People who have lost an arm above the elbow need a replacement that carries daily loads, turns and grips under power, and isn't tiring to lift. We supply limb-fitting workshops, which laminate the arm's upper end into each wearer's socket and adjust it at the bench.

We want a right-hand hybrid arm: a locking elbow whose forearm the wearer lifts by a harness cable, a powered wrist rotator and a powered multi-grip hand. Part of the forearm's weight must be carried for the wearer, adjustable without tools. With a flat battery the elbow must still lock and unlock, and a grip must hold.

Given interfaces:
- a 66 mm collar in the socket, with nine electrode or switch inputs
- 254 mm from elbow axis to wrist face
- a rotator space of 47 x 70 mm, with five radial M3.5 screws
- a 35 mm, 12-tooth quick coupling with a four-pole coaxial connector

The maker is a small medical-device firm with machining, sheet-metal, welding and composite shops. Its suppliers cover casting, forging, moulding, printing, springs, gears, textiles, heat treatment and electronics.

| Target | Limit |
|---|---|
| Volume | 200 a year |
| Mass | 1.9 kg at most |
| Width over the elbow | 95 mm at most |
| Elbow axis to collar top | 60 mm at most |
| Elbow travel from straight | 130° at least |
| Elbow lock | 65 N m; steps of 20° at most; free in 0.3 s once unloaded |
| Lift help | 1.8 N m or more at 90°; 0.5 N m or less straight |
| Pull along the straight arm | 196 N |
| Pull of the lift cable | 200 N |
| Wrist rotation | endless, 25 rpm, turning 1 kg in the hand |
| Wrist flexion | three locked positions over 35°; 15 N m |
| Fingers | shut in 1.2 s; 8 N at an extended tip; hold 2.5 N m |
| Supply, sealing | 7.2 V; IP67 |

**Design reasoning**

**What the arm must withstand**

- Locked elbow: 65 N m. The elbow leaves about 20 mm of radius for a lock, so the lock carries over 3 kN.
- Wrist: 1 kg held in a palm flexed by 25° lies about 62 mm off the rotation axis: 9.81 x 0.062 = 0.61 N m.
- Finger: the middle joint curls about as fast as the knuckle. An extended middle fingertip therefore moves as if on a 97 mm lever, and 8 N asks for 0.78 N m.

**1. One band for turning and joining the upper arm**

The collar and the elbow's turntable each have a flange, and one slit 7075 band grips both. Its screw sets the friction. Two separate 11.6 mm clamps would raise the collar's top from 54.3 to about 66 mm, past the limit of 60. Flanks of 20° pull the faces together. A capsule slip ring on the axis passes the inputs, so the joint turns without end.

**2. A bolt, not a brake, holds the elbow**

A friction lock at 19.5 mm radius with a coefficient of 0.15 needs 65 / (0.0195 x 0.15) = 22 kN of clamping on one face. A bolt needs none.

- A 4.5 mm hardened bolt enters one of nine holes in a hardened quadrant. Its load is 65 / 0.0195 = 3.33 kN, or 210 MPa of shear.
- Nine holes over 145° give steps of 18.1°.
- A spring pushes the bolt in with 2.9 to 5 N. An eccentric with 2.1 mm throw draws it back 4.2 mm.
- The eccentric rests 5° past each dead centre, so it needs no holding current. A hand lever turns the same eccentric when the battery is flat.
- The quadrant and both 7075 side arms are pressed on hexagons of the shaft, which removes play there.

**3. A wound spring carries part of the forearm**

The balance cord has a mean lever of 20.3 mm and travels 20.3 x 2.53 rad = 51 mm. A straight extension spring between the roller and the battery tray would have 92 mm, which leaves 41 mm for coils, hooks and adjuster. A spiral spring in a drum fits across the arm instead.

Two eccentric cams shape the lift to the weight's moment. A 30:1 worm sets the preload. Its lead angle is 4.8°, so it stays put, and two folding wings turn it by hand.

**4. A forearm that the upper arm can lie in**

At 145° the collar and upper arm lie where a round forearm would have its top, so the forearm is scooped. The side arms carry a saddle, and a shell laps it and holds the rotator. From 141 to 176 mm the saddle is a closed ring, on which the shell bears. These hollow shapes are sintered PA12.

At 65 N m a shell wall of 2.2 mm would bear about 44 MPa in this lap, against 48 for PA12, and its break would drop the load or the wearer. The saddle's thin ring and the battery tray fill the room inside, so the wall grows outward to 3.1 mm: 44 x 2.2 / 3.1 = 31 MPa, where two thirds of its strength are 32. That is 3% to spare on an estimate, and the saddle's ring, thinner than the shell, has no sum yet. Both have to be worked out, with the shell's screw holes and creep, before the proof load. The shell stands 0.9 mm proud of the saddle, thins again from 195 mm to the wrist, and weighs about 25 g more for it.

**5. The wrist motor stands beside the axis**

A motor on the axis would block the coaxial connector. A 16 mm gear motor therefore sits 13.5 mm to the side and drives through 14 and 40 teeth: 80 x 14/40 = 28 rpm. A two-way back-stop holds 1.5 N m at the pinion, or 4.3 N m at the wrist. That puts 1,500 / 3.5 = 429 N on the teeth, so both gears are 42CrMo4 at 52 HRC, and the pinion runs in bronze on both sides.

For flexion, a 2.5 mm cross pin rests in one of three notches, 15 mm from the axle. At 15 N m it carries 1 kN in double shear, 102 MPa.

**6. Six worm drives inside the hand**

Motors in the forearm would need tendons through the quick coupling. Six 12 mm gear motors fit in the hand. A spur drive would need current or a brake to hold a grip; these worms have a lead angle of 4.9° and lock themselves.

Each hardened worm drives a 17-tooth phosphor-bronze wheel in a cast 316 knuckle. In the fingers, a steel lever drives the middle joint's pin, a crossed link curls the second segment, and a strap takes the link's reaction. Each finger's lever is also a hairpin spring, which rides out of its hub under overload.

| Axis | Needs | Drive gives |
|---|---|---|
| Lock | 5 N x 2.1 mm = 0.01 N m | 0.1 N m rated |
| Wrist | 0.61 N m, plus the hand's own weight | 0.65 rated, 1.7 peak; bearing 2.9 kN |
| Finger | 0.78 N m | 0.34 rated, 1.03 peak |
| Thumb flexion | 8 N x 67 mm = 0.54 N m | 0.49 rated, 1.47 peak |
| Thumb swing | about 0.12 N m for its knit boot (estimate) | 0.19 rated, 0.57 peak |

**7. Three dry rooms and the leads between them**

The elbow housing, the battery tray with the rotator, and a chamber round the hand board are sealed. O-rings bear on metal, not on sintered nylon. Other regions drain.

Five leads leave the elbow in a potted groove of the shaft, cross the inner arm in a channel and enter the tray. Four wires go on through the rotator's slip ring to the hand. Hand and wrist draw 4.5 + 1.5 = 6 A at most, under a 7 A fuse.

**Making 200 a year**

- Cheeks, side arms, fork and second finger segments: milled 7075, for strength in thin sections.
- Collar, band, rotator can and hub, and seal rings: turned aluminium.
- Shaft, bolt and quadrant: hardened 420; running fits are ground or reamed.
- Covers, tray, balance case and first finger segments: sintered PA12, with no moulds.
- Knuckles: investment-cast, with bearing seats cut in one set-up.
- Links and straps: laser-cut hard strip with reamed eyes.
- Tips, cuff and keypad: moulded rubber. The thumb boot is heat-set knit.
- Bought: motors, cells, bearings, seals, coupling, slip rings, pins and screws.

**Assembly and service**

1. Build the lock between the cheeks, dowel them to the turntable and lower this, with the quadrant, into the housing.
2. Lead out the five cables, push the shaft through, then press on the side arms with the balance between them.
3. Fit saddle, tray, board, battery, covers, shell and adjuster.
4. Plug in the rotator outside the forearm, slide it in and fit its five screws.
5. Build the digits, screw the fingers to the palm plate, solder and pot all leads, and close the hand.
6. Couple the hand and close the band on the collar.

Battery and main board come out through the wrist. The finger tips pull off.

**Check against the brief**

| Target | Verdict |
|---|---|
| Volume | Met: no process here needs a longer run |
| Interfaces | Met: sizes as given |
| Mass | Not shown yet: 1,615 g specified, but the pieces are estimated at 1.73 kg, only 9% under 1.9 kg, and the wrist's stronger motor may add to it. Add up the mass again with that motor, correct the specified figure, and weigh the first arm |
| Elbow width | Met: 82 mm over cap and lift-tab screw |
| Collar height | Met: 54.3 mm |
| Elbow travel | Met: 145° |
| Lock load | To be tested |
| Lock steps, release | Met: 18.1°; 190° at 900°/s = 0.21 s |
| Lift help | To be tested: estimated 2.2 N m at 90° and 0.3 straight, at the middle setting |
| Pull along the arm; lift cable | To be tested |
| Wrist rotation | Endless: met. 25 rpm with 1 kg: missed. It runs at 28 rpm free, but with the palm flexed at about 28 x (1 - 0.61/1.7) = 18 rpm, less for the hand's own weight. Before release it needs a stronger motor: at the same 1.7 N m peak, 25 / (1 - 0.61/1.7) = 39 rpm free at the wrist, and more for the hand's weight. Its current under the 7 A fuse and its fit in the 70 mm rotator have to be worked out, and the model still has the weaker one |
| Wrist flexion | Positions met: three over 40°. 15 N m to be tested with the bought coupling |
| Finger closing, tip force | Closing met: 90° at 97°/s = 0.93 s free. Tip force met: 1.03 / 0.097 = 10.6 N at peak. With more than four motors running it would be missed, as the limit drops from 1.1 to 0.75 A each: about 7.2 N. Once the tips touch, the hand board therefore drives at most four at a time, of which the thumb has two, at 1.1 A each, while the worms hold the rest |
| Finger hold | To be tested: release estimated at 2.6 to 3.3 N m, depending on friction |
| Flat battery, tool-free adjustment | Grip and adjustment met: self-locking worms, folding wings. The hand lever must also turn the lock motor's gearhead backwards, so its force is to be tested |
| 7.2 V; IP67 | Supply met; sealing to be tested |

Trade-offs, and what they leave open:

- At 65 N m the quadrant's 1.6 mm webs bear an estimated 900 MPa, two thirds of yield. The first arms need a proof load.
- The bolt won't draw under full load. Friction of 0.15 on one face alone is 500 N, while the motor's peak gives 0.3 / 0.0021 = 143 N at mid-stroke. The wearer must first take the load off with the cable.
- The bronze teeth bear an estimated 355 MPa at finger release if one tooth takes it all, against 400 or more. They need a repeated-knock trial.
- The thumb has no overload release, so a knock goes straight into its worm drives. This stays open: its levers need a release like the fingers', or the drives must be shown to survive such knocks.
- The band is sprung over its flanges at up to 370 MPa, against 500.
- The hand's 3.3 V supply has little thermal margin until the encoders' current is known. Get that from the motors' supplier, work out the regulator's heat, and fit a larger one if it runs too hot.

design.py (build123d, millimetres) builds the pieces and their assembly, and ends with product, the parts list, where each made piece names the folder of its shop programs. Its other words: bodies: what moves as one, the first standing still; joins: how the copies of a body hold; joints: a tree, each at 0 in the pose drawn; stops: copies that meet at the end of a range; loops: pins that close a linkage; couples: gears, screws, belts and cables; followers: pushed along until they touch; springs: their two ends; cables: drawn only; order: each copy with the way it comes from, and how far; show: about six seconds of the product at work; stands: false if it is held, hung or bolted down; mounted: what a wall, door or bench holds; slings: cloth or cord fast to two bodies; bends: pressed aside as the other moves; carries: the load of its use; yearly: how many are made in a year; spec: the ratings, loads, sizes and flows of such a product; drives: what moves each axis; tools: tool points with their payload; tolerances: datums, sizes and fits that matter, by piece. Part 1 of 5:

FILE: design.py
"""Hybrid above-elbow prosthesis: friction turntable, locking elbow with a spring balance, wrist rotator, and a hand with six drives."""
import functools
import math
from bisect import bisect
from itertools import accumulate

from build123d import *


# ---------------------------------------------------------------- pose and axes
ELBOW_HEIGHT = 198.5
LEAN = 4.5  # of the upper arm
FLEXION, FULL_FLEXION = 72.5, 145
ROLL = 9  # of the hand
KNUCKLE_ANGLE, KNUCKLE_RANGE = 10, 90
SWING_ANGLE, SWING_RANGE = 25, (15, 95)  # the thumb, from beside the palm to opposite the fingers
THUMB_ANGLE, THUMB_RANGE = 5, (-50, 10)
WRIST_LOCKS = (-15, 0, 25)
FOREARM, WRIST_DROP = 254, 10
HUMERAL_X = 1.5  # turntable axis in front of the elbow axis

# ---------------------------------------------------------------- turntable; profiles are (radius, height[, chamfer]) above the elbow axis, the band's from its own middle
DECK, PARTING = 25.2, 33
BRIM_R, BRIM_TOP, WELL = 33.3, 27, 30.2
NECK_R, FLANGE_R, FLANGE_LAND, FLANK = 27.1, 28.2, 2.5, 0.4  # the two flanges that the band grips, with flanks of 20 degrees
BAND_R, BAND_H, BAND_BORE_R, BAND_GROOVE_R, BAND_SLIT = 33.7, 11.6, 27.4, 28.5, 1.2
BAND_SCREW_Y, BAND_SCREW_SEAT = -31, -4
COLLAR_R, COLLAR_TOP, COLLAR_BORE_R, COLLAR_LIP, COLLAR_FLOOR, COLLAR_SEAT_R = 33, 54.3, 24, 42, 45.3, 23
COLLAR_MARK = (1.3, 290, 40.4)  # a small hole in its flange: diameter, angle and height
COLLAR_KNURL = (43.6, COLLAR_TOP)
BARB, BARB_GROOVE, COLLAR_GROOVE = 0.55, (0.7, 2), 38.2  # the catch of every snap, its groove's depth and width, and the groove's height in the collar
TONGUE, TONGUE_SLIT = 28, 0.9  # a barb's tongue, in degrees from its root to the barb, and the slit that frees it
snap_groove = lambda r, z: [(r, z), (r + BARB_GROOVE[0], z), (r + BARB_GROOVE[0], z + BARB_GROOVE[1]), (r, z + BARB_GROOVE[1])]
SEAL_CORD, SEAL_GLAND, SEAL_PLAY = 1.5, 1.2, 0.08  # no O-ring lies on sintered nylon: turned rings, bonded into it, squeeze this cord to this depth and run so clear
seal_groove = lambda r, z, depth, cord=1: [(r, z - 0.65 * cord), (r + depth, z - 0.65 * cord), (r + depth, z + 0.65 * cord), (r, z + 0.65 * cord)]
flank = lambda r: FLANGE_LAND + FLANK * (FLANGE_R - r) / (FLANGE_R - NECK_R)
COLLAR = [(COLLAR_BORE_R, PARTING, 0.5), (FLANGE_R, PARTING, 0.3), (FLANGE_R, PARTING + FLANGE_LAND), (NECK_R, PARTING + FLANGE_LAND + FLANK), (NECK_R, 39.2),
          (33.5, 39.2, 0.3), (33.5, 41.6, 0.3), (30.5, 41.6), (30.5, COLLAR_KNURL[0]), (COLLAR_R, COLLAR_KNURL[0], 0.3), (COLLAR_R, COLLAR_TOP, 0.2), (32, COLLAR_TOP), (32, 46),
          (28.5, 46, 0.5), (28.5, COLLAR_FLOOR), (COLLAR_SEAT_R, COLLAR_FLOOR, 0.3), (COLLAR_SEAT_R, COLLAR_LIP, 0.5), (COLLAR_BORE_R, COLLAR_LIP), *snap_groove(COLLAR_BORE_R, COLLAR_GROOVE)[::-1]]
BAND = [(BAND_BORE_R, -BAND_H / 2, 0.9), (BAND_R, -BAND_H / 2, 0.4), (BAND_R, BAND_H / 2, 0.4), (BAND_BORE_R, BAND_H / 2, 0.9),
        *((r, flank(r)) for r in (BAND_BORE_R, BAND_GROOVE_R)), *((r, -flank(r)) for r in (BAND_GROOVE_R, BAND_BORE_R))]
SPIGOT_SEAL, MANIFOLD_SEAL = 34.8, 43.7  # O-rings 45 x 1.5 and 43.5 x 1.5
SLIP_RING_D, SLIP_RING_TOP, SLIP_RING_FLANGE, SLIP_RING_ROTOR = 12.5, 34.3, (18, 1.2), (9, 4.2)  # it lets the turntable turn without end
TURNTABLE = [(SLIP_RING_D / 2 + 0.03, DECK, 0.5), (BRIM_R, DECK, 0.3), (BRIM_R, BRIM_TOP, 0.3), (NECK_R, BRIM_TOP), (NECK_R, PARTING - FLANGE_LAND - FLANK), (FLANGE_R, PARTING - FLANGE_LAND),
             (FLANGE_R, PARTING, 0.3), (23.95, PARTING), (23.95, SPIGOT_SEAL - 1), (22.8, SPIGOT_SEAL - 1), (22.8, SPIGOT_SEAL + 1), (23.95, SPIGOT_SEAL + 1), (23.95, 36.8, 0.4),
             (21.7, 36.8, 0.3), (21.7, WELL), (SLIP_RING_D / 2 + 0.03, WELL, 0.5)]
BRIM_SCREW_R, BRIM_SCREW_ANGLES = 30.6, (29, 163, 197, 331)
MANIFOLD_FOOT, MANIFOLD_TOP, INPUTS, INPUT_R, INPUT = 37, 45, 9, 18, (3.6, 7, 4)
MANIFOLD_WELL, MANIFOLD_R, INPUT_PLUG = 41, 20.8, (7, 5)

# ---------------------------------------------------------------- elbow; y across it, positive toward the body
DRUM_R, DRUM_HALF, ROOM_R, ROOM_HALF, ROOM_WALL = 27, 20, 24.3, 18, 1.2
GASKET, GASKET_GAP = 1.5, 1  # closed-cell foam
NECK = [(DECK - GASKET_GAP, HUMERAL_X, BRIM_R, BRIM_R), (21, 1.4, 33.1, 32.8), (16, 0.6, 30.4, 29.6), (6, 0, 26, 21)]  # height, middle, half length, half width
NOSE_HALF, NOSE_FRONT, NOSE_TOP = 17.5, 38, 26.8
PANEL_AT, PANEL_TILT, PANEL, PANEL_DEPTH = (34.8, 2, 17.2), 35, (22.4, 8.8), 4.5
PANEL_SCREW, PANEL_BUTTON, PANEL_PLUG, LAMPS, LAMP_PITCH, LAMP_ROW = -14.2, (0, -1.9), (6, -1.2), 5, 4, 2
PLUG_NOTCH = (27.5, 6)  # room over the button board's JST SH plug, which stands 6.3 high when mated: the notch's front and width
STRIP_BEAD = (0.5, -2.6, -1.8)  # height, and from where to where it lies in the pocket
OVERRIDE_LAND, OVERRIDE_D, OVERRIDE_HEAD, PORT_AT = -31.2, 5, (3.5, 5.5, 2, 2.2), (-26.5, 3, 0)  # the head's radius, reach, tip radius and thickness
OVERRIDE_SEAL_X, OVERRIDE_PIN_X, OVERRIDE_PIN = -26.2, -29.3, (1.5, 8, 0.3)  # O-ring 3.5 x 1, and the pin that keeps the lever in
OVERRIDE_BUSH = (7, 3.9)  # the O-ring's seat: outside diameter and length
HUB_RING_R, HUB_FLANGE_R, HUB_FLANGE_Y, HUB_LIP, BOND = 14.2, 16.5, (19.4, 20.3), 0.5, 0.3  # the rings round the arms' hubs, and the sealant round them
PILOT = (1.2, -2, 10)  # the ribs that centre the housing on the cheeks: width, from and to
CORD_D, CORD_PIN_AT, CORD_PIN = 1.5, (27.9, 11.6), (2, 16, 0.2)  # braided aramid, and the light spring pin for its eye: diameter, length and wall
CORD_BOSS = (3, 10)  # the bosses under the nose that carry the pin: their radius, and how far they reach to each side
CORD_CORE, CORD_TANGENTS, CORD_WALL = 10, (-48, -76), 1.3  # the cord's least lever, the arc over which it lies there with the arm straight, and its slot's wall
CHEEK_R, CHEEK_SCREW_X, CHEEK_DOWEL_X, CHEEK_DOWEL = 23.3, 10.5, 17, (3, 8, 2.3)  # the dowel's diameter, length and height above the cheek
LOCK_CHEEK, PLAIN_CHEEK, QUADRANT = (-13.5, -6), (11.5, 17.5), (-17.7, -13.7)
BUSH, BUSH_RECESS = (15, 17, 9, 23), 0.9  # bore, seat, length, flange
SHAFT_D, SHAFT_BORE, OUTER_HEX, INNER_HEX, HEX_TIGHT = 14.95, 8, 16, 13, 0.03
WIRE_ANGLE, WIRE_Y, WIRE_GROOVE, WIRE_FLOOR, WIRE_ROUND, SHAFT_SEAL = 300, 4.5, 5, 1.6, 0.5, (17.8, 20)  # the shaft's groove for the harness, and its sealed length
LOCK_R, LOCK_ANGLE, LOCK_STEPS, QUADRANT_R, QUADRANT_HUB_R, STOP_R, STOP_D = 19.5, 145, 8, 23.7, 14, 19, 5
BOLT_D, BOLT_TIP, THROW, GUIDE_D, GUIDE_L = 4.5, -17.6, 2.1, 8, 12  # the guide is a DIN 179 bush
LOCK_MOTOR_AT, LOCK_PLATE_T, LOCK_PLATE_SPAN, LOCK_TAB = (-2.5, 0.7, 17), 6.5, (-7.2, 8), (6, 2.5, 1.4)  # the tabs' length, thickness and reach
CAM_D, CAM_W, CAM_JOURNAL = 9, 2.6, 5.5  # the eccentric runs in the lock plate on a journal of its own
OVER_CENTRE, CAM_STOP, CAM_STOP_R, CAM_SLOT_DEPTH = 5, (2, 5), 4.7, 2.5  # it rests so far past each dead centre, where its pin meets an end of the plate's slot
UNLOCKED = 180 + 2 * OVER_CENTRE
CARRIAGE_Y, CARRIAGE_T = LOCK_MOTOR_AT[1] + CAM_D / 2 - THROW, 4
LOCK_SPRING, LOCK_SPRING_BORE, LOCK_SPRING_SEAT = dict(wire=0.5, outer=6.3, active_coils=5.5, free_length=15), 6.6, 5  # the spring, and its pocket's diameter and depth
SENSOR_AT, LOCK_MOTOR_L = (-16, 3.5), 26

# ---------------------------------------------------------------- forearm; x from the elbow axis, z toward its front
FOREARM_ROWS = [(-19, -35.5, 35.5, -18, 8, (6, 5), -4), (-12, -35.8, 35.8, -26.5, 13, (6, 4), -5), (-4, -36, 36, -32.5, 17, (6, 3.5), -6), (8, -36, 36, -37, 19, (6, 3), -7),
                (22, -36, 36, -39.8, 19, (6, 2.8), -9), (34, -36, 36, -41.3, 14, (4.2, 2.6), -11), (46, -35.9, 35.9, -42.3, 12.5, (3, 2.5), -12), (70, -35.6, 35.6, -43, 24, (2.6, 2.4), -12),
                (95, -35, 35, -43, 33.5, (2.4, 2.3), -11), (112, -34.3, 34.3, -42.4, 33.5, (2.3, 2.2), -10.5), (125, -33.5, 33.5, -41.8, 31, 2.2, -10), (137, -32.5, 32.5, -41.3, 28.7, 2.1, -10),
                (155, -31, 31, -40.6, 25, 2, -10), (170, -29.6, 29.6, -40, 22.2, 2, -10), (195, -27.8, 27.8, -39, 18.8, 2, -10), (220, -26.6, 26.6, -37.6, 16.9, 2, -10),
                (252, -25.8, 25.8, -35.8, 15.8, 2, -10)]
SHELL_WALL, LAP_GAP, SADDLE_WALL, SHELL_END = 2.2, 0.1, 4.4, 252
SHELL_GROWTH, SHELL_FADE = 0.9, 195  # the shell's wall is so much thicker, outward, and thins again from there to the wrist
LAP_RING, LAP_END, OPENING_HALF = 141, 176, 25  # here the saddle is a closed, tapered ring, on which the shell bears; the opening in its top ends round at the ring
SEAM = [(150, 36), (137, 29.5), (119, 26), (100, 19), (81, 8), (64, -6), (56, -16), (54, -25), (58, -32), (67, -36), (78, -39.5), (94, -43), (104, -47)]
SEAM_GAP, SEAM_LAND = 0.4, 2
SCOOP_R, SCOOP_AT, SCOOP_SLOPE, SCOOP_FLOOR, SCOOP_WALL, NOSE_SWEEP = 34.3, (44, -16), 30, -21.6, 1.8, 48.8
COVER_HALF, COVER_SCREW_X = 24.8, 64
EAR_R, EAR_OUT, EAR_FLOOR, CAP_R, CAP_RISE, CAP_MOUTH, CAP_LIP = 24.7, 36.3, 27, 23.1, 3.5, 21.5, 5.2
EAR_SCREW_R, EAR_SCREW_ANGLES = 16, (45, 150, 255)
TAB_AT, TAB_Y, TAB_T, TAB_LOBES = (30, 8.8), 37.5, 2, [((-1, 3.7), 4.3), ((1.7, -11.5), 7.3)]
TAB_PEG = (6, 3)  # it takes the pull of the lift cable
ARM_IN, ARM_OUT, ARM_HUB_D, ARM_HUB_IN = 20.5, 24.5, 24, 17.7
CHANNEL, CHANNEL_W, CHANNEL_DEPTH = [(0, 0), (22.5, -20.5), (36, -20.5), (49, -5)], 8.2, 1.9  # for the harness, in the inner arm
ARM_BEAM = [(10, -13), (44, -13, 8), (73, 1, 8), (108, 1, 5), (108, -23, 5), (96, -29, 10), (20, -31.5, 10), (0, -20)]
CASE_SCREWS, SADDLE_SCREWS, SADDLE_SEAT, SHELL_SCREWS = [(54.5, -19), (68, -11)], [(79, -6), (102.5, -4.5)], 29, (116, 138)
ROLLER_PIN, ROLLER_FORK = 4, 13
ROLLER_AT, ROLLER_R, SHEAVE_AT, SHEAVE_ROOM, SHEAVE_W, SHEAVE_AXLE, SHEAVE_PIN = (22, -29.3), 4, (57.5, -26), 12.5, 7, 4, (5.5, 170)
SHEAVES = {"balance": (9.8, 1.7, 75, 40), "spring": (7.7, 3.8, 190, 75)}  # each cam: the cord's radius, the throw, its angle, and the angle at which the cord ends
SLEEVE_INSET, SLEEVE_WAY, SLEEVE_L = 3.2, 1.8, 2.5  # the sleeve that ends a cord in its cam: how far inside the cord's radius, the hole that leads to it, and its length
BARREL_AT, BARREL_R, BARREL_BORE_R, BARREL_Y, BARREL_FLOOR, BARREL_CORD = (93.5, -14.5), 20, 17.5, (-20.2, -7.1), 2.6, (19.3, -9.2)
CORD_ANCHOR, FERRULE, FERRULE_WINDOW = (225, 5.5), (2.5, 5), (8, 4)  # the cord's way into the barrel's floor: heading and length; the sleeve crimped on it, and the window for sleeve and knot
SPIRAL_T, SPIRAL_W, SPIRAL_R, SPIRAL_PITCH, SPIRAL_HALF_TURNS, SPIRAL_HOOKS = 1, 10, 6.1, 1.25, 17, (1, 1.4)
BALANCE_M, BALANCE_Z, BALANCE_WORM_D, BALANCE_FACE, BALANCE_TURNS, LIMIT_R, LIMIT_D = 0.8, 30, 9.6, 6, 10, 7.2, 4
ADJUSTER_D, ADJUSTER_T, ADJUSTER_FACE, WING, WING_PIN, WING_RING_GAP = 32, 4.4, -43, (15.4, 21, 2.8), 5.2, 0.55  # the wings' outer radius, width and thickness
BATTERY, BATTERY_AT, BATTERY_PAD = (67, 37, 18.8), (115.8, 0), (10, 20, 1.8)
MAIN_BOARD, MAIN_BOARD_Z = (54, 36, 1.2), -15
CASE_END, CASE_TOP, TRAY_SCREWS, TRAY_LUG = 102, 1.5, [(97.5, 7), (97.5, 14)], 3
TRAY_R, TRAY_WALL, TRAY_END, TRAY_SEAL_X, TRAY_FLAT, TRAY_RIBS = 23.7, 1.4, 189.7, 187.2, (146, -30.4), (122, 146, 168)  # the tray is a closed tube, sealed on the rotator by an O-ring 47 x 1.5
TRAY_MOUTH, TRAY_MOUTH_R, TRAY_LAP = 185, 25.6, (24.3, 4)  # where its turned ring begins, and the ring's spigot: radius and length
TRAY_WAY, TRAY_WAY_AT = (13, 5, 4), (9, -23)  # the slot for the harness: width, height and length

# ---------------------------------------------------------------- wrist rotator; z along the forearm from the wrist face
CAN_D, CAN_L, RIM_D = 47, 70, 49.5
MOUNT_Z, MOUNT_SCREWS, MOUNT_D, MOUNT_L, MOUNT_HEAD = -7.8, 5, 3.5, 6, 7.3  # ISO 7046
CAN_GROOVE, CAN_RIB = -66.5, (-64, -60)  # where the cap snaps in, and where a rib of the shell steadies the can
BEARING, BEARING_Z = (25, 41, 8), -20.7
SOCKET_FLOOR, PLATE_FACE, PLATE_BACK, PLATE_SCREW_Z, PLATE_SCREWS = -8.7, -29.2, -33, -31.1, (0, 120, 240)
SEAL_BORE, HUB_SEAL, SOCKET_SEAL_R = (19, -10.5), -11.3, 14.5  # the O-ring 36 x 1 clears the mounting holes, and seals in a narrower bore behind them; O-ring 28 x 1 under the coupling
SPUR_M, SPUR_Z, SPUR_SHIFT, SPUR_FACE, SPUR_BACK, HUB_SHOULDER = 0.5, (14, 40), 0.25, 4, -29, -23
SPUR_CENTRES = SPUR_M * sum(SPUR_Z) / 2
SPUR_HRC, SPUR_BACKLASH, SPUR_STOCK = 52, 0.03, 0.1  # pinion and gear are hardened through: each one's backlash as hobbed, and the stock for grinding their fits
GEAR_BORE, GEAR_LEAD_IN, GEAR_TIGHT = 13, 0.3, 0.05  # the gear is pressed on the hub, dry
GEAR_SEAT_R = (GEAR_BORE + GEAR_TIGHT) / 2
WRIST_MOTOR, WRIST_NOSE, WRIST_MOTOR_HOLES = (16, 36), (6, 1.5), (6.5, 5)  # its screw holes: how far from the shaft, and how deep
PINION_JOURNAL, BRIDGE_R, BRIDGE_ARC, BRIDGE_GAP, BRIDGE_DOWEL = 4.6, (10.7, 18.2), 41, 9, (2.5, 8, 3.5)  # the dowels' diameter, length and depth in the plate
ROTATOR_BOARD, ROTATOR_BOARD_X, FEED_Y, FEED_WINDOW = (34, 34, 1.2), 2, -7.9, (8.4, 14.4)  # the window takes a Micro-Fit plug of four poles
COUPLING_D, COUPLING_TEETH, COUPLING_SCREW_R = 35, 12, 9.5  # standard quick-disconnect wrist
COUPLING_SEAL_R, COUPLING_SEAL_GROOVE = 18.5, (1.5, 0.5)  # O-ring 36 x 1
POST_SEAL, SCREW_SEAL, SEAL_SEAT = (5, 7.2), (3, 5.6), 0.75  # O-rings of 1 mm cord round the screws that pass a dry room's wall: their bores, and their seats' diameters and depth

# ---------------------------------------------------------------- hand; x from the wrist face, y toward the thumb, z out of its back
HAND_ROWS = [(9, -23.6, 23.6, -23.6, 23.6, 2, 0), (15, -23.8, 23.8, -23.6, 23.6, 2, 0), (28, -28, 26.5, -23.3, 23.5, 2.1, -0.5), (42, -31, 31.5, -22.5, 22.5, (2.3, 2.4), -1.5),
             (53, -34.5, 34, -21, 21.3, (2.5, 2.8), -2), (67, -38, 34.8, -18.5, 20, (2.8, 3.6), -2), (82, -40.2, 35.2, -16.5, 18.6, (3.1, 4.2), -2),
             (95, -40.5, 35.4, -15.7, 17.2, (3.5, 4.6), -2), (106, -40.2, 35.3, -15, 16, (4.2, 4.8), -2), (120, -39.6, 34.8, -14, 14.3, (4.8, 5), -2)]
SKIN, CUFF_WALL, SPLIT, FLANGE_X, GAP = 2.1, 1, -2, 45, 0.15
CUFF_EDGE = [(51.5, -50), (51.5, 24, 9), (66, 30.5, 30), (72.5, 33), (72.5, 50)]
KNUCKLE_SEAM = [(90, -46), (97, -29), (102, -12), (104.3, 7), (102.6, 22), (98.5, 40)]
KNUCKLE_EDGE = [(101, -43), (108.5, -36), (113.6, -20), (116.5, 2), (115.6, 18), (113, 30), (107, 38)]
KEYPAD_AT, KEYPAD, KEY_PITCH = (66, -0.5), (46, 18.6), 14
KEYPAD_DOTS = [*((6.4, k / 2) for k in range(-2, 3)), (-4.6, -0.5), (-4.6, 0.5)]  # dimples: from the keys' line, and along it in pitches
OVAL, HEM, CUFF_HEM_END = (14.5, 6), 0.4, 17
BOOT_T, BOOT_FOLDS = 0.8, (57, 5.5, 2.5, 0.8)  # the folds' start, pitch, number and height
BOOT_TRIM, BOOT_NECK = (20, 75.2, -3, 60, -45, 12), 15.8  # where its hem and its neck end
BOOT_ROWS = [(22, -8, 8, -7, 7, 2), (29, -15, 22, -16, 14, 2), (37, -21, 35, -23, 18, 2.1), (48, -22, 42, -24.5, 20, 2.2), (58, -16, 42.5, -23, 19, 2.2), (67, -1, 41.7, -17.5, 15.5, 2.2),
             (73.8, 16, 40.8, -11, 11, 2.3)]  # y outward from the thumb's swing axis
BOOT_WEB = [(67, -6, 41.7, -17.5, 15.5, 2.2), (73.8, 2, 40.8, -13.5, 13.5, 2.3)]  # the knit's own last rows: it spans from the thumb to the palm
RING_D, RING_END, BASE_BACK, BASE_DECK, BASE_LIP, LIP_R = 44, 9, 0.3, 7, 13, 22.5
WRIST_X, POST_HALF, POST_TOP, POST_SCREWS, PLUG_SCREWS = 23, 5, 19.5, (11, -10), (11, 7)
NOTCH_R, PRESS, LOCK_PIN_D, BUTTON_D, BUTTON_SPAN, BUTTON_SEAT = 15, 3, 2.5, 6, (11.5, 22.2), 4
WRIST_SPRING = dict(wire=0.45, outer=5.4, active_coils=4, free_length=11)
FORK_HALF, FORK_SLOT, FORK_STEP, FORK_BRIDGE, FORK_END, FORK_SCREWS = 8.2, 10.4, 5.8, 31, 62, [(38, -4.3), (38, 4.3), (58.3, -1.2)]
KNUCKLE_Z, PLATE_T = 4, 3
SOCKET_WINDOW, SOCKET_PITCH, SOCKET_ROWS = (68.5, 81.5, 9.5), 13, (71.5, 78.5)  # from, to and width of the windows in the palm plate, and the rows of solder pads behind them
FEED_FROM, FEED_ROWS, FEED_PITCH = 62.3, (64.4, 67.6), 3.4  # one window is longer, for the pads of the supply
DAM_WALL, DAM_T, POTTING_RIM = 2, 2, 0.5  # the foam frame round the windows, and how far under their rims the resin stops
FINGERS = {"index": (113.5, 25.5, -1, "long", "medium"), "middle": (116, 6.5, -2, "long", "long"),
           "ring": (115, -13.5, -2, "long", "medium"), "little": (109, -30.5, -2, "short", "short")}  # knuckle x and y, splay, first and second segment
FIRST = {"long": 38, "short": 30.5}
SECOND = {"long": 30.5, "medium": 26, "short": 22}
FINGER_W, FINGER_H, CURL = 14.8, 16, 20
ROOT_R, ROOT_ANGLE, CRANK_R, CRANK_ANGLE, LINK_W, ROOT_PIN, LINK_PIN, JOINT_PIN, EYE_PLAY = 4.3, 45, 5, -55, 2.2, (3, 3.3), 2, 3, 0.02
DIGIT_M, DIGIT_Z, DIGIT_SHIFT, DIGIT_WORM_D, DIGIT_FACE, BACKLASH = 0.6, 17, 0.5, 7, 3.6, 0.02
DIGIT_CENTRES, WHEEL_R = DIGIT_M * (DIGIT_Z / 2 + DIGIT_SHIFT) + DIGIT_WORM_D / 2, DIGIT_M * (DIGIT_Z / 2 + DIGIT_SHIFT + 1)
KNUCKLE_R, KNUCKLE_HALF, KNUCKLE_CROWN, AXLE_D, CAST_R = 8.4, 4.3, 0.9, 3, 0.5
MOTOR_D, MOTOR_L, MOTOR_FACE, MOTOR_NOSE, MOTOR_SHAFT, MOTOR_FLAT = 12, 32, -11, 2.5, 3, 2.5
DIGIT_NOSE, DIGIT_SHAFT, KNUCKLE_FLANGE, WORM_FLOAT = 3, 10, (-10.7, -8.3), 0.04  # the motor is screwed in until its nose leaves the worm so much float, and locked there
WORM_PIN = (3, 6)  # the worm's free end runs on it
THRUST, TAIL_END, TAIL_TOP, TAIL_SCREW, GUARD = (3.7, 5.7), -20, 2.5, -15, 5.8
TAIL_DOWELS, TAIL_DOWEL = [(TAIL_SCREW + side * 3, side * 2.3) for side in (-1, 1)], (2, 6, 2.5)  # diameter, length and height above the tail; a knock of 50 N on a fingertip puts about 510 N on each
TAIL_FLOAT, TAIL_SLOT_PLAY, THUMB_DOWEL_PLAY = 0.2, 0.03, 0.05  # the rear dowel's room each way along its slot, its play across a milled slot, and both dowels' in the thumb
LEVER_Y, LEVER_T, LEVER_L, LEVER_R, LEVER_W, LINK_T, STRAP_R = 4.35, 1.5, 15, 5.6, 6, 1, 2.6
HUB_D, HUB_HEX = 8, 5.5
KNUCKLE_BUSH = (13, 2, 5)  # its seat's diameter, where it begins, and its flat over the worm
DETENT, DETENT_FLANK, DETENT_PRELOAD, NOTCH_DEPTH = (0.35, 0.6), 30, 0.3, 0.7  # the overload release: how deep a nose sits and its half width, its flank's angle, and how far the hub spreads each leg
DETENT_LEG, DETENT_HALF = 24.5, (5.7, 6.1)  # the legs' length, and the hairpin's half width at the noses and at the bend
DETENT_SLOT = [(2.5, 3.6), (22, 1.7, 3.5), (DETENT_LEG, 0, 1.3)]  # one side of the slot between the legs, which tapers to a rounded point
ARCH_RIM = (1.3, 0.35)  # the line round the arch in which a knuckle shows: how far from its edge, and how wide
SWING_AT, THUMB_REACH, CARRIER_HALF = (48, 14, -8.6), 24, 7.4
THUMB_RING, THUMB_L, LEAD_ROOM = (27.5, 35), 67, 4.2  # behind the thumb's motor
CHAMBER, CHAMBER_WALL = (46.7, 90.6, -25.3, 24.3), 1.5  # the dry room round the hand board
HAND_BOARD, HAND_BOARD_X, HAND_BOARD_HOLES, BOARD_SPACER = (38, 44, 1), 71, (31, 37), 1.5
SPACER_D, SPACER_SEAT, SPACER_L, SPACER_THREAD = 4.5, 3.5, 6.5, (5.3, 4.6)  # the board's blind spacers: collar, hole in the palm plate, length, and depths of drill and tap
SHELL_POSTS, POST_SEAT = [(94, 16.7), (94, -2.8), (60, -26.5)], -12
SHORT_POSTS, LUGS, LUG = [(94, -21.4), (60, 25.8)], [(42.4, -13), (42.4, 13)], (2.6, 3.2)  # with the shell's three, seven screws stand round the gasket; a lug's radius and height
PLATE_Z = KNUCKLE_Z + TAIL_TOP
HAND_BOARD_Z = PLATE_Z + PLATE_T + BOARD_SPACER

TIGHT = 0.02  # a dowel's hole is this much under its size
SHAFT_FLOAT = 0.04  # round a motor's shaft, in a piece that has bearings of its own: twice their play
X, Y, Z = Vector(1, 0, 0), Vector(0, 1, 0), Vector(0, 0, 1)
PITCH = {2: 0.4, 2.5: 0.45, 3: 0.5, 3.5: 0.6, 4: 0.7, 6: 0.5}  # M6 is the motors' fine thread


# ================================================================ sketches and features that several pieces use
def polar(r, angle, centre=(0, 0)):
    return centre[0] + r * math.cos(math.radians(angle)), centre[1] + r * math.sin(math.radians(angle))


def corners(points):
    """The corners of a profile whose points may carry a chamfer."""
    out = []
    for before, point, after in zip(points[-1:] + points[:-1], points, points[1:] + points[:1]):
        if len(point) == 2:
            out.append(point)
        else:
            out += [tuple(p + (q - p) * point[2] / math.dist(point[:2], other[:2]) for p, q in zip(point[:2], other)) for other in (before, after)]
    return out


def profile(points):
    """Half a section through a turned piece."""
    return Face(Wire.make_polygon([(r, 0, z) for r, z in corners(points)]))


def outline(points, plane=Plane.XY):
    """A flat shape whose points may carry a corner radius."""
    area = sum(p[0] * q[1] - p[1] * q[0] for p, q in zip(points, points[1:] + points[:1]))
    face = Face(Wire.make_polygon([p[:2] for p in (points if area > 0 else points[::-1])]))
    for x, y, radius in (p for p in points if len(p) == 3):
        face = face.fillet_2d(radius, [face.vertices().sort_by_distance((x, y, 0))[0]])
    return plane * face


def region(curve, back, plane=Plane.XY):
    """What lies between a smooth curve and the points that lead back to its start."""
    path = [curve[-1], *back, curve[0]]
    return plane * Face(Wire([Edge.make_spline([Vector(p) for p in curve]), *(Edge.make_line(p, q) for p, q in zip(path, path[1:]))]))


def belt(a, ra, b, rb):
    """Two circles and the tangents between them."""
    way = math.degrees(math.atan2(b[1] - a[1], b[0] - a[0]))
    side = math.degrees(math.acos((ra - rb) / math.dist(a, b)))
    p, q, r, s = polar(ra, way + side, a), polar(ra, way - side, a), polar(rb, way - side, b), polar(rb, way + side, b)
    return Face(Wire([Edge.make_three_point_arc(p, polar(ra, way + 180, a), q), Edge.make_line(q, r), Edge.make_three_point_arc(r, polar(rb, way, b), s), Edge.make_line(s, p)]))


def rounded(width, height, radius, plane):
    return outline([(sx * width / 2, sy * height / 2, radius) for sx, sy in ((1, -1), (1, 1), (-1, 1), (-1, -1))], plane)


def across(face, y0, y1):
    """A side view, drawn in x and z, from y0 to y1."""
    return Solid.extrude(Plane.XZ.offset(-y0) * face, Y * (y1 - y0))


def upright(face, z0, z1):
    return Solid.extrude(Pos(0, 0, z0) * face, Z * (z1 - z0))


def rod(start, way, d, length):
    return Solid.make_cylinder(d / 2, length, Plane(start, z_dir=way))


def axle(at, r, y0, y1):
    return rod((at[0], min(y0, y1), at[1]), Y, 2 * r, abs(y1 - y0))


def block(x0, x1, y0, y1, z0, z1):
    return Solid.make_box(abs(x1 - x0), abs(y1 - y0), abs(z1 - z0), Plane((min(x0, x1), min(y0, y1), min(z0, z1))))


def spun(points, start=(0, 0, 0), way=Z):
    return Plane(start, z_dir=way) * Solid.revolve(profile(points), 360, Axis.Z)


def remove(*solids):
    for solid in solids:
        add(solid, mode=Mode.SUBTRACT)


def hole(at, way, d, depth, tap=0, sink=0, ream=False):
    """A drilled hole; tap is the thread's length, sink the diameter of a countersink."""
    return dict(at=tuple(Vector(at)), way=tuple(Vector(way)), d=d, depth=depth, tap=tap, sink=sink, ream=ream)


def radial(r, angle, z):
    """Place and way of a hole toward the axis."""
    return (*polar(r, angle), z), (*polar(-1, angle), 0)


def pin_hole(at, d, half):
    """Reamed along y for a dowel."""
    return hole((at[0], -half, at[1]), Y, d - TIGHT, 2 * half + 1, ream=True)


def drill(holes):
    for h in holes:
        r = h["d"] / 2
        core = r - PITCH[h["d"]] / 2 if h["tap"] else r
        mouth = [(h["sink"] / 2, 0), (r, h["sink"] / 2 - r)] if h["sink"] else [(r, 0)]
        thread = [(r, h["tap"]), (core, h["tap"])] if h["tap"] else []
        remove(spun([(0, 0), *mouth, *thread, (core, h["depth"]), (0, h["depth"] + 0.6 * core)], h["at"], h["way"]))


def countersunk(at, way, d, depth, head=0):
    """Room for a countersunk screw in a sintered piece; the head is that of ISO 10642 unless given."""
    r = head / 2 or 1.12 * d
    return spun([(0, -3), (r + 0.1, -3), (r + 0.1, 0.1), (r - 0.1, 0.1), (0.56 * d, r - 0.56 * d), (0.56 * d, depth), (0, depth)], at, way)


def insert_seat(at, way, d, length, depth):
    return spun([(0, -0.5), (d / 2 + 0.5, -0.5), (d / 2 + 0.5, length), (d / 2 + 0.2, length), (d / 2 + 0.2, depth), (0, depth)], at, way)


def sprung_barbs(bore_r, groove, root, edge):
    """Three barbs on a skirt that slides up into a bore. Each stands on a tongue, slit free along the skirt's root and out to its edge; their backs slope, so that they let go."""
    r, tip = bore_r - 0.15, bore_r + BARB
    barb = profile([(r - 0.5, groove - 0.15), (r, groove - 0.15), (tip, groove + BARB), (tip, groove + 0.8), (r, groove + BARB_GROOVE[1]), (r - 0.5, groove + BARB_GROOVE[1])])
    slit = lambda z, angle: Solid.revolve(profile([(r - 1.5, root), (r + 1, root), (r + 1, z), (r - 1.5, z)]), angle, Axis.Z)
    for turn in (0, 120, 240):
        add(Rot(0, 0, turn - 4) * Solid.revolve(barb, 8, Axis.Z))
        remove(Rot(0, 0, turn - TONGUE) * slit(root + math.copysign(TONGUE_SLIT, edge - root), TONGUE + 6), Rot(0, 0, turn + 4.5) * slit(edge, 2.5))


def hexagon(flats, turn=0):
    return [polar(flats / math.sqrt(3), turn + 30 + 60 * k) for k in range(6)]


def d_bore(play=0.02):
    """For a gear motor's D shaft, the flat toward +x."""
    r, flat = MOTOR_SHAFT / 2 + play, MOTOR_FLAT - MOTOR_SHAFT / 2 + play
    half = math.sqrt(r * r - flat * flat)
    return Face(Wire([Edge.make_three_point_arc((flat, half), (-r, 0), (flat, -half)), Edge.make_line((flat, -half), (flat, half))]))


def teeth(module, count, shift=0.0, turn=0.0, z=0.0, backlash=BACKLASH):
    """Involute teeth of 20 degrees, one of them on +x."""
    pitch, alpha = module * count / 2, math.radians(20)
    base, root, tip = pitch * math.cos(alpha), pitch + module * (shift - 1.25), pitch + module * (shift + 1)
    involute = lambda a: math.tan(a) - a
    half = lambda r: math.degrees((module * (math.pi / 2 + 2 * shift * math.tan(alpha)) - backlash) / 2 / pitch + involute(alpha) - involute(math.acos(min(base / r, 1))))
    radii, edges = (root, (root + tip) / 2, tip), []
    for k in range(count):
        middle = turn + 360 * k / count
        up, down = ([(*polar(r, middle + side * half(r)), z) for r in radii] for side in (-1, 1))
        edges += [Edge.make_three_point_arc(*up), Edge.make_line(up[2], down[2]), Edge.make_three_point_arc(*down[::-1]),
                  Edge.make_line(down[0], (*polar(root, middle + 360 / count - half(root)), z))]
    return Wire(edges)


def lead_angle(module, worm_d):
    return math.degrees(math.atan(module / worm_d))


def wheel_rim(module, count, worm_d, face, shift=0.0):
    """The right-handed helical teeth of a worm wheel."""
    twist = math.degrees(face * module / worm_d / (module * count))
    return Solid.make_loft([teeth(module, count, shift, turn=side * twist, z=side * face / 2) for side in (-1, 1)], ruled=True)


def groove_floor(module):
    return math.pi * module / 2 + BACKLASH - 2.5 * module * math.tan(math.radians(20))


def worm_grooves(module, worm_d, z0, z1):
    """The turns of a right-handed worm's groove; one passes +x at z = 0."""
    lead, root, out = math.pi * module, worm_d / 2 - 1.25 * module, worm_d / 2 + 1.2 * module
    low = groove_floor(module) / 2
    high = low + (out - root) * math.tan(math.radians(20))
    turn = Solid.sweep(profile([(root, -low), (out, -high), (out, high), (root, low)]), Wire([Edge.make_helix(lead, lead, worm_d / 2)]), is_frenet=True)
    return [Pos(0, 0, k * lead) * turn for k in range(math.floor((z0 - high) / lead), math.ceil((z1 + high) / lead))]

# ---------------------------------------------------------------- sculpted bodies
def cross_section(x, y0, y1, z0, z1, n, mid):
    """The outline across X at x: y0 to y1 wide at height mid, z0 to z1 high. n (above, below): 2 an ellipse, 6 nearly square."""
    y, half, edges = (y0 + y1) / 2, (y1 - y0) / 2, []
    for high, power in zip((z1 - mid, z0 - mid), n):
        turns = [k * math.pi / 400 for k in range(401)]
        rise = [abs(math.sin(t)) ** (2 / power) if 0 < k < 400 else 0 for k, t in enumerate(turns)]
        fine = [Vector(x, y + half * math.copysign(abs(math.cos(t)) ** (2 / power), math.cos(t)), mid + high * r) for t, r in zip(turns, rise)]
        run = [0, *accumulate((b - a).length for a, b in zip(fine, fine[1:]))]
        spots = [(bisect(run, s := run[-1] * k / 12) - 1, s) for k in range(1, 12)]
        points = [fine[0], *(fine[i] + (fine[i + 1] - fine[i]) * ((s - run[i]) / (run[i + 1] - run[i])) for i, s in spots), fine[-1]]
        ways = [Vector(0, 0, way * high).normalized() * (run[-1] / 12) for way in (1, -1)]
        edges.append(Edge.make_spline(points, ways, parameters=list(range(13)), scale=False))
    return Wire(edges)


def even(rows, count):
    """Rows at even steps, on curves that pass through the given ones and never overshoot them."""
    steps = [b[0] - a[0] for a, b in zip(rows, rows[1:])]
    rates = [[(v - u) / h for u, v in zip(a, b)] for a, b, h in zip(rows, rows[1:], steps)]
    slopes = [rates[0], *([2 * p * q / (p + q) if p * q > 0 else 0 for p, q in zip(a, b)] for a, b in zip(rates, rates[1:])), rates[-1]]
    for i in range(count):
        s, k = i * sum(steps) / (count - 1), 0
        while k < len(steps) - 1 and s > steps[k]:
            s, k = s - steps[k], k + 1
        t, h = s / steps[k], steps[k]
        yield [(1 + 2 * t) * (1 - t) ** 2 * a + t * (1 - t) ** 2 * h * p + t * t * (3 - 2 * t) * b + t * t * (t - 1) * h * q for a, b, p, q in zip(rows[k], rows[k + 1], slopes[k], slopes[k + 1])]


def sculpt(rows, count, wall=0.0, past=(0, 0), at=Plane.XY):
    """A smooth solid along X through rows (x, y0, y1, z0, z1, n[, mid]). With wall: the room inside it; past lengthens its two ends."""
    rows = [[*r[:5], *(r[5] if isinstance(r[5], tuple) else (r[5], r[5])), r[6] if len(r) > 6 else (r[3] + r[4]) / 2] for r in rows]
    near = [(rows[max(k - 1, 0)], rows[min(k + 1, len(rows) - 1)]) for k in range(len(rows))]
    rows = [[r[0], *(r[i] + wall * math.hypot(1, (b[i] - a[i]) / (b[0] - a[0])) * (1 if i % 2 else -1) for i in range(1, 5)), *r[5:]] for r, (a, b) in zip(rows, near)]
    rows[0][0] -= past[0]
    rows[-1][0] += past[1]
    return Solid.make_loft([at * cross_section(*r[:5], r[5:7], r[7]) for r in even(rows, count)])


# ================================================================ turntable
BAND_HOLES = [hole((BAND_SCREW_SEAT, BAND_SCREW_Y, 0), X, 2.7, BAND_SLIT / 2 - BAND_SCREW_SEAT), hole((BAND_SLIT / 2, BAND_SCREW_Y, 0), X, 2.5, 18, tap=16.5)]
BAND_COUNTERBORE = 4.7
BAND_NOTCHES = [(BAND_SCREW_SEAT - 12, BAND_SCREW_SEAT - 2, 4), (15, 9.3, 2)]  # where the screw's hole comes to the surface: from, to, width
CHEEK_SCREWS, CHEEK_DOWELS = ([(side * x, sum(cheek) / 2) for cheek in (LOCK_CHEEK, PLAIN_CHEEK) for side in (-1, 1)] for x in (CHEEK_SCREW_X, CHEEK_DOWEL_X))
BRIM_SCREWS = [polar(BRIM_SCREW_R, a) for a in BRIM_SCREW_ANGLES]
TURNTABLE_HOLES = [*(hole((*p, WELL), -Z, 4.3, 6) for p in CHEEK_SCREWS), *(hole((*p, BRIM_TOP), -Z, 2.2, 2.5, sink=4.5) for p in BRIM_SCREWS),
                   *(hole((*p, DECK), Z, CHEEK_DOWEL[0] + 0.01, CHEEK_DOWEL[2] + 0.7, ream=True) for p in CHEEK_DOWELS)]
COLLAR_HOLES = [hole(*radial(33.5, *COLLAR_MARK[1:]), COLLAR_MARK[0], 2)]


def make_collar():
    with BuildPart() as collar:
        revolve(profile(COLLAR), Axis.Z)  # the wall is knurled to key into the socket's laminate
        drill(COLLAR_HOLES)
    return collar.part


def make_band():
    """One slit ring, sprung 1.6 wider over one flange at a time: 190 to 370 MPa, under the 500 that 7075 springs back from."""
    with BuildPart() as band:
        revolve(profile(BAND), Axis.Z)
        with Locations((0, BAND_SCREW_Y, 0)):
            Box(BAND_SLIT, 12, BAND_H, mode=Mode.SUBTRACT)
        remove(rod((BAND_SCREW_SEAT, BAND_SCREW_Y, 0), -X, BAND_COUNTERBORE, 20))
        remove(*(across(belt((a, 0), w / 2, (b, 0), w / 2), -BAND_R, BAND_SCREW_Y) for a, b, w in BAND_NOTCHES))
        drill(BAND_HOLES)
    return band.part


def make_turntable():
    with BuildPart() as table:
        revolve(profile(TURNTABLE), Axis.Z)
        drill(TURNTABLE_HOLES)
    return table.part


def make_manifold():
    rim, seat = COLLAR_BORE_R - 0.15, MANIFOLD_TOP - 1 - INPUT[2]
    with BuildPart() as manifold:
        revolve(profile([(0, MANIFOLD_WELL), (13, MANIFOLD_WELL), (13, 38.5), (21, 38.5), (21, 40.8), (22.8, 40.8), (22.8, MANIFOLD_FOOT), (rim, MANIFOLD_FOOT, 0.3), (rim, COLLAR_LIP),
                         (MANIFOLD_R, COLLAR_LIP), (MANIFOLD_R, MANIFOLD_TOP - 1.5), (15.5, MANIFOLD_TOP - 1.5), (15.5, MANIFOLD_TOP, 0.5), (0, MANIFOLD_TOP)]), Axis.Z)
        sprung_barbs(COLLAR_BORE_R, COLLAR_GROOVE, 40.8, MANIFOLD_FOOT)
        with BuildSketch(Plane.XY.offset(seat)):  # pockets for the input sockets
            with PolarLocations(INPUT_R, INPUTS):
                SlotOverall(INPUT[1] + 0.2, INPUT[0] + 0.2, rotation=90)
        extrude(amount=INPUT[2], mode=Mode.SUBTRACT)
        with Locations((0, 0, seat - 0.5)), PolarLocations(INPUT_R - 3.5, INPUTS):  # their leads reach the potted well in the middle
            Box(7, 2, 2.2, mode=Mode.SUBTRACT)
    return manifold.part


MANIFOLD_RING_R = COLLAR_SEAT_R - SEAL_PLAY
MANIFOLD_RING = [(MANIFOLD_R + 0.2, COLLAR_LIP), (MANIFOLD_RING_R, COLLAR_LIP), *seal_groove(MANIFOLD_RING_R, MANIFOLD_SEAL, SEAL_PLAY - SEAL_GLAND, SEAL_CORD),
                 (MANIFOLD_RING_R, COLLAR_FLOOR, 0.2), (MANIFOLD_R + 0.2, COLLAR_FLOOR)]


def make_manifold_ring():
    with BuildPart() as ring:
        revolve(profile(MANIFOLD_RING), Axis.Z)
    return ring.part


# ================================================================ elbow
PANEL_PLANE = Plane(PANEL_AT, x_dir=Y, z_dir=(math.cos(math.radians(PANEL_TILT)), 0, -math.sin(math.radians(PANEL_TILT))))
BOLT_AT, STOP_AT = polar(LOCK_R, LOCK_ANGLE), polar(STOP_R, LOCK_ANGLE + 180)
OVERRIDE_PIN_AT = (OVERRIDE_PIN_X, LOCK_MOTOR_AT[2] - OVERRIDE_D / 2 - 0.1)
OVERRIDE_PIN_Y = LOCK_MOTOR_AT[1] - OVERRIDE_PIN[1] / 2


def cord_sweep(r):
    """All that the balance cord sweeps. It runs straight from its pin to the forearm, so that its lever shrinks as the arm straightens."""
    front, back = CORD_TANGENTS
    corner = polar(r / math.cos(math.radians(front - back) / 2), (front + back) / 2)
    return outline([polar(28.5, front + 90, polar(r, front)), (*corner, r), polar(32, back - 90, polar(r, back)), (-30, -35), (40, -35), (40, 0)])


def strip_bead():
    height, low, high = STRIP_BEAD
    return Solid.extrude(rounded(PANEL[0] + 2 * height, PANEL[1] + 2 * height, 1.5 + height, Plane.XY.offset(low)), Z * (high - low))


def make_elbow_housing():
    facet = lambda up: tuple(PANEL_PLANE.from_local_coords((0, up)))[::2]
    top = DECK - GASKET_GAP
    with BuildPart() as nose:
        add(across(outline([(20, NOSE_TOP), (NOSE_FRONT, NOSE_TOP), (*facet(5.7), 3), (*facet(-5.9), 3), (20, 2)]), -NOSE_HALF, NOSE_HALF))
        fillet([e for e in nose.edges() if abs(abs(e.center().Y) - NOSE_HALF) < 0.01 and e.center().X > 21 and e.center().Z < NOSE_TOP - 0.1], 2.5)
        remove(rod((HUMERAL_X, 0, top), Z, 2 * BAND_R, 5))
    with BuildPart() as housing:
        loft([Plane((x, 0, z)) * Face(Wire([Edge.make_ellipse(a + 0.01, b)])) for z, x, a, b in NECK])
        remove(*(axle((0, 0), EAR_R + 0.4, side * DRUM_HALF, side * 40) + block(-10, 10, side * DRUM_HALF, side * 40, 0, 30) for side in (-1, 1)))
        add(spun([(0, -DRUM_HALF), (DRUM_R, -DRUM_HALF, 1), (DRUM_R, DRUM_HALF, 1), (0, DRUM_HALF)], way=Y) - block(-30, 30, -30, 30, top - 1, 30))
        add(nose.part)
        extrude(rounded(2 * (ROOM_R + ROOM_WALL), 2 * DRUM_HALF, DRUM_HALF - ROOM_HALF, Plane.XY), top)
        land = Vector(OVERRIDE_LAND, *LOCK_MOTOR_AT[1:])
        add(rod(land, X, 10, 6))  # land of the override lever
        remove(axle((0, 0), ROOM_R, -ROOM_HALF, ROOM_HALF), block(-ROOM_R, ROOM_R, -ROOM_HALF, ROOM_HALF, 0, 30))
        remove(spun([(0, -2), (4, -2), (4, 0), (OVERRIDE_D / 2 + 0.25, 0, 0.3), (OVERRIDE_D / 2 + 0.25, 8), (0, 8)], land, X), axle(OVERRIDE_PIN_AT, OVERRIDE_PIN[0] / 2, OVERRIDE_PIN_Y, 20))
        remove(rod((-ROOM_R, *LOCK_MOTOR_AT[1:]), -X, OVERRIDE_BUSH[0] + BOND, OVERRIDE_BUSH[1]))
        for side in (-1, 1):
            remove(axle((0, 0), HUB_RING_R + BOND, side * 17, side * 21), axle((0, 0), HUB_FLANGE_R + BOND, side * HUB_FLANGE_Y[0], side * 21))
            add([block(side * CHEEK_R, side * (ROOM_R + 0.3), (sum(span) - PILOT[0]) / 2, (sum(span) + PILOT[0]) / 2, *PILOT[1:]) for span in (LOCK_CHEEK, PLAIN_CHEEK)])
        floor, half = CORD_CORE - CORD_D / 2, CORD_D / 2 + 0.25
        add(across(cord_sweep(floor - CORD_WALL), -half - CORD_WALL, half + CORD_WALL) & (axle((0, 0), ROOM_R + 1, -5, 5) + block(0, ROOM_R + 0.5, -5, 5, 0, top)))
        remove(across(cord_sweep(floor), -half, half), axle(CORD_PIN_AT, CORD_PIN[0] / 2 + CORD_D + 0.1, -half, half))  # the cord's slot is walled off from the room
        add([axle(CORD_PIN_AT, CORD_BOSS[0], side * half, side * CORD_BOSS[1]) for side in (-1, 1)])
        remove(axle(CORD_PIN_AT, CORD_PIN[0] / 2, -CORD_PIN[1] / 2, 30))
        extrude(rounded(*PANEL, 1.5, PANEL_PLANE.offset(1)), -PANEL_DEPTH - 1, mode=Mode.SUBTRACT)
        remove(PANEL_PLANE * strip_bead())
        remove(block(ROOM_R - 1, 32.2, 4.4, 11.6, 16.5, 22.5))  # way for the button board's lead
        plug = PANEL_PLANE.from_local_coords((*PANEL_PLUG, -PANEL_DEPTH))
        remove(block(ROOM_R - 1, PLUG_NOTCH[0], plug.Y - PLUG_NOTCH[1] / 2, plug.Y + PLUG_NOTCH[1] / 2, plug.Z, DECK))
        screw = PANEL_PLANE.from_local_coords((PANEL_SCREW, 1))
        # The bright screw beside the button only plugs a blind hole
        remove(rod(screw + PANEL_PLANE.z_dir, -PANEL_PLANE.z_dir, 4.4, 2), insert_seat(screw - PANEL_PLANE.z_dir, -PANEL_PLANE.z_dir, 2, 3, 5))
        remove(rod(Vector(PORT_AT) - X * 3, X, 9.2, 4.2), rod(PORT_AT, X, 7.2, 5))
        remove(*(insert_seat((x + HUMERAL_X, y, DECK), -Z, 2, 4, 5) for x, y in BRIM_SCREWS))  # the inserts stand proud, and set the gasket's squeeze
    return housing.part


HUB_RING = [(ARM_HUB_D / 2 + SEAL_PLAY, ROOM_HALF), (HUB_RING_R, ROOM_HALF, 0.2), (HUB_RING_R, HUB_FLANGE_Y[0]), *((HUB_FLANGE_R, y) for y in HUB_FLANGE_Y),
            (ARM_HUB_D / 2 + SEAL_GLAND, HUB_FLANGE_Y[1], 0.2), (ARM_HUB_D / 2 + SEAL_GLAND, ROOM_HALF + HUB_LIP), (ARM_HUB_D / 2 + SEAL_PLAY, ROOM_HALF + HUB_LIP)]
HUB_SEAL_Y = (ROOM_HALF + HUB_LIP + HUB_FLANGE_Y[1]) / 2
OVERRIDE_SEAT = [(OVERRIDE_D / 2 + 0.03, 0), (OVERRIDE_BUSH[0] / 2, 0), (OVERRIDE_BUSH[0] / 2, OVERRIDE_BUSH[1], 0.2), (OVERRIDE_D / 2 + 0.03, OVERRIDE_BUSH[1], 0.4)]


def make_hub_ring():
    """The gland of an elbow seal, which the arm's face shuts. It floats in wet sealant until the hub is in, and so sets true to the shaft wherever the nylon lies."""
    with BuildPart() as ring:
        revolve(profile(HUB_RING), Axis.Z)
    return ring.part


def make_override_bush():
    with BuildPart() as bush:
        revolve(profile(OVERRIDE_SEAT), Axis.Z)
    return bush.part


def gasket_outline():
    with BuildSketch() as sketch:
        with Locations((HUMERAL_X, 0)):
            Circle(BRIM_R - 0.2)
        Rectangle(80, 2 * DRUM_HALF, mode=Mode.INTERSECT)
        RectangleRounded(2 * ROOM_R - 0.6, 2 * ROOM_HALF - 0.4, 0.5, mode=Mode.SUBTRACT)
        with Locations(*[(x + HUMERAL_X, y) for x, y in BRIM_SCREWS]):
            Circle(1.6, mode=Mode.SUBTRACT)
    return sketch.sketch


def make_gasket():
    with BuildPart() as gasket:
        extrude(gasket_outline(), GASKET)
    return gasket.part


def make_button_strip():
    with BuildPart() as strip:  # lamps shine through five thin windows
        extrude(rounded(1.025 * PANEL[0], 1.025 * PANEL[1], 1.5, Plane.XY), 0.8 - PANEL_DEPTH)
        add(strip_bead())
        extrude(rounded(PANEL[0] - 1.8, PANEL[1] - 1.8, 0.6, Plane.XY.offset(-1.4)), -3, mode=Mode.SUBTRACT)
        with Locations((*PANEL_BUTTON, 0)):
            Cone(2.1, 1.7, 0.5, align=(Align.CENTER, Align.CENTER, Align.MIN))
        with Locations((0, LAMP_ROW, 0)), GridLocations(LAMP_PITCH, 1, LAMPS, 1):
            Cylinder(0.9, 1, mode=Mode.SUBTRACT)
    return strip.part


BUTTON_BOARD = (PANEL[0] - 0.4, PANEL[1] - 0.4, 0.8)


def bare_board(size, holes=()):
    with BuildPart() as board:
        with BuildSketch():
            RectangleRounded(*size[:2], 1.5)
            if holes:
                with GridLocations(*holes, 2, 2):
                    Circle(1.1, mode=Mode.SUBTRACT)
        extrude(amount=size[2])
    return board.part


def make_button_board():
    return bare_board(BUTTON_BOARD)


TAB_DEPTH = 1.6


def cheek_outline():
    with BuildSketch() as sketch:
        with BuildLine():
            ThreePointArc((-CHEEK_R, 0), (0, -CHEEK_R), (CHEEK_R, 0))
            FilletPolyline((CHEEK_R, 0), (CHEEK_R, DECK), (-CHEEK_R, DECK), (-CHEEK_R, 0), radius=1)
        make_face()
    return sketch.sketch.face()


def lock_tab(centre, play=0.0):
    return belt(*(v for side in (-1, 1) for v in ((centre[0], centre[1] + side * LOCK_TAB[0] / 2), LOCK_TAB[1] / 2 + play)))


def tab_slot():
    """Takes the lock plate's tab."""
    return lock_tab((LOCK_MOTOR_AT[0] - LOCK_TAB[1] / 2, LOCK_MOTOR_AT[2]), 0.03)


def sensor_bed():
    return belt(SENSOR_AT, 2, (SENSOR_AT[0], SENSOR_AT[1] - 10), 2)


def cheek(span, outer):
    """A side of the frame, drawn from its inner face; outer is the way of z toward its bush's flange."""
    t = span[1] - span[0]
    with BuildPart() as plate:
        extrude(cheek_outline(), t, dir=Z * outer)
        remove(spun([(0, -1), (BUSH[1] / 2, -1), (BUSH[1] / 2, t - BUSH_RECESS, 0.5), (BUSH[3] / 2 + 0.2, t - BUSH_RECESS), (BUSH[3] / 2 + 0.2, t + 1), (0, t + 1)], way=Z * outer))
        extrude(tab_slot(), TAB_DEPTH, dir=Z * outer, mode=Mode.SUBTRACT)
        drill(cheek_edge_holes(span, outer))
    return plate.part


def cheek_edge_holes(span, outer):
    """Screws hold each cheek to the turntable, and dowels keep the two bores in line."""
    place = lambda x: (HUMERAL_X + x, DECK, outer * (span[1] - span[0]) / 2)
    d, length, proud = CHEEK_DOWEL
    return [h for side in (-1, 1) for h in (hole(place(side * CHEEK_SCREW_X), -Y, 4, 10, tap=8.3), hole(place(side * CHEEK_DOWEL_X), -Y, d - TIGHT, length - proud + 0.8, ream=True))]


LOCK_CHEEK_HOLES = [hole((*at, LOCK_CHEEK[1] - LOCK_CHEEK[0]), -Z, d, 9.5, ream=True) for at, d in ((BOLT_AT, GUIDE_D - TIGHT), (STOP_AT, STOP_D - TIGHT))]


def make_lock_cheek():
    with BuildPart() as plate:
        add(cheek(LOCK_CHEEK, 1))
        drill(LOCK_CHEEK_HOLES)
    return plate.part


def make_plain_cheek():
    with BuildPart() as plate:
        add(cheek(PLAIN_CHEEK, -1))
        remove(rod((*BOLT_AT, 0), -Z, LOCK_SPRING_BORE, LOCK_SPRING_SEAT))
        extrude(sensor_bed(), 2, dir=-Z, mode=Mode.SUBTRACT)
    return plate.part


JOURNAL = (-ARM_HUB_IN, -QUADRANT[1] - 1)
SHAFT = [(0, 1), (SHAFT_BORE / 2, 3.4), (SHAFT_BORE / 2, ARM_OUT, 0.6), (9, ARM_OUT, 0.6), (9, -QUADRANT[1], 0.6), (7.2, -QUADRANT[1]), (7.2, JOURNAL[1]), (SHAFT_D / 2, JOURNAL[1]),
         (SHAFT_D / 2, JOURNAL[0]), (7.3, JOURNAL[0]), (7.3, -ARM_OUT, 0.6), (0, -ARM_OUT)]
SHAFT_HEXAGONS = [(OUTER_HEX, -QUADRANT[1], ARM_OUT), (INNER_HEX, -ARM_OUT, -ARM_HUB_IN)]


def wire_groove():
    groove = Solid.extrude(Plane.YZ.offset(WIRE_FLOOR) * belt((0, -WIRE_Y), WIRE_GROOVE / 2, (0, -ARM_OUT - 3), WIRE_GROOVE / 2), X * 8)
    return groove.fillet(WIRE_ROUND, groove.faces().sort_by(Axis.X)[0].edges())


def make_pivot_shaft():
    """It goes in from the outer side, past the harness, which is laid through the inner bush first. Quadrant and side arms are pressed on its hexagons."""
    with BuildPart() as shaft:
        revolve(profile(SHAFT), Axis.Z)
        for flats, start, end in SHAFT_HEXAGONS:
            with BuildSketch(Plane.XY.offset(start)):
                Circle(10)
                Polygon(*hexagon(flats), align=None, mode=Mode.SUBTRACT)
            extrude(amount=end - start, mode=Mode.SUBTRACT)
        remove(wire_groove())
    return shaft.part


QUADRANT_T = QUADRANT[1] - QUADRANT[0]
QUADRANT_HOLES = [hole((*polar(LOCK_R, FULL_FLEXION * (k / LOCK_STEPS - 0.5)), QUADRANT_T), -Z, BOLT_D + 0.05, 6, ream=True) for k in range(LOCK_STEPS + 1)]


def quadrant_outline():
    """Its two end faces meet the stop pin at the ends of the range. At 65 N m the web between two holes bears about 900 MPa, two thirds of its yield."""
    with BuildSketch() as sketch:
        Circle(QUADRANT_R)
        for side in (-1, 1):
            with Locations(Rot(0, 0, 180 + side * FULL_FLEXION / 2)):
                Rectangle(30, STOP_D, align=(Align.MIN, Align.CENTER), mode=Mode.SUBTRACT)
        Polygon((0, 0), polar(30, 180 - FULL_FLEXION / 2), (-40, 0), polar(30, 180 + FULL_FLEXION / 2), align=None, mode=Mode.SUBTRACT)
        Circle(QUADRANT_HUB_R)
        fillet(vertices().filter_by(lambda v: v.X < 0 and abs(v.Y) > 1), 1.5)
    return sketch.sketch


def quadrant_bore():
    return outline([(*p, 1) for p in hexagon(OUTER_HEX - HEX_TIGHT, WIRE_ANGLE - LOCK_ANGLE)])


def make_quadrant():
    with BuildPart() as quadrant:
        extrude(quadrant_outline(), QUADRANT_T)
        extrude(quadrant_bore(), QUADRANT_T, mode=Mode.SUBTRACT)
        drill(QUADRANT_HOLES)
    return quadrant.part


BOLT_L = CARRIAGE_Y - BOLT_TIP
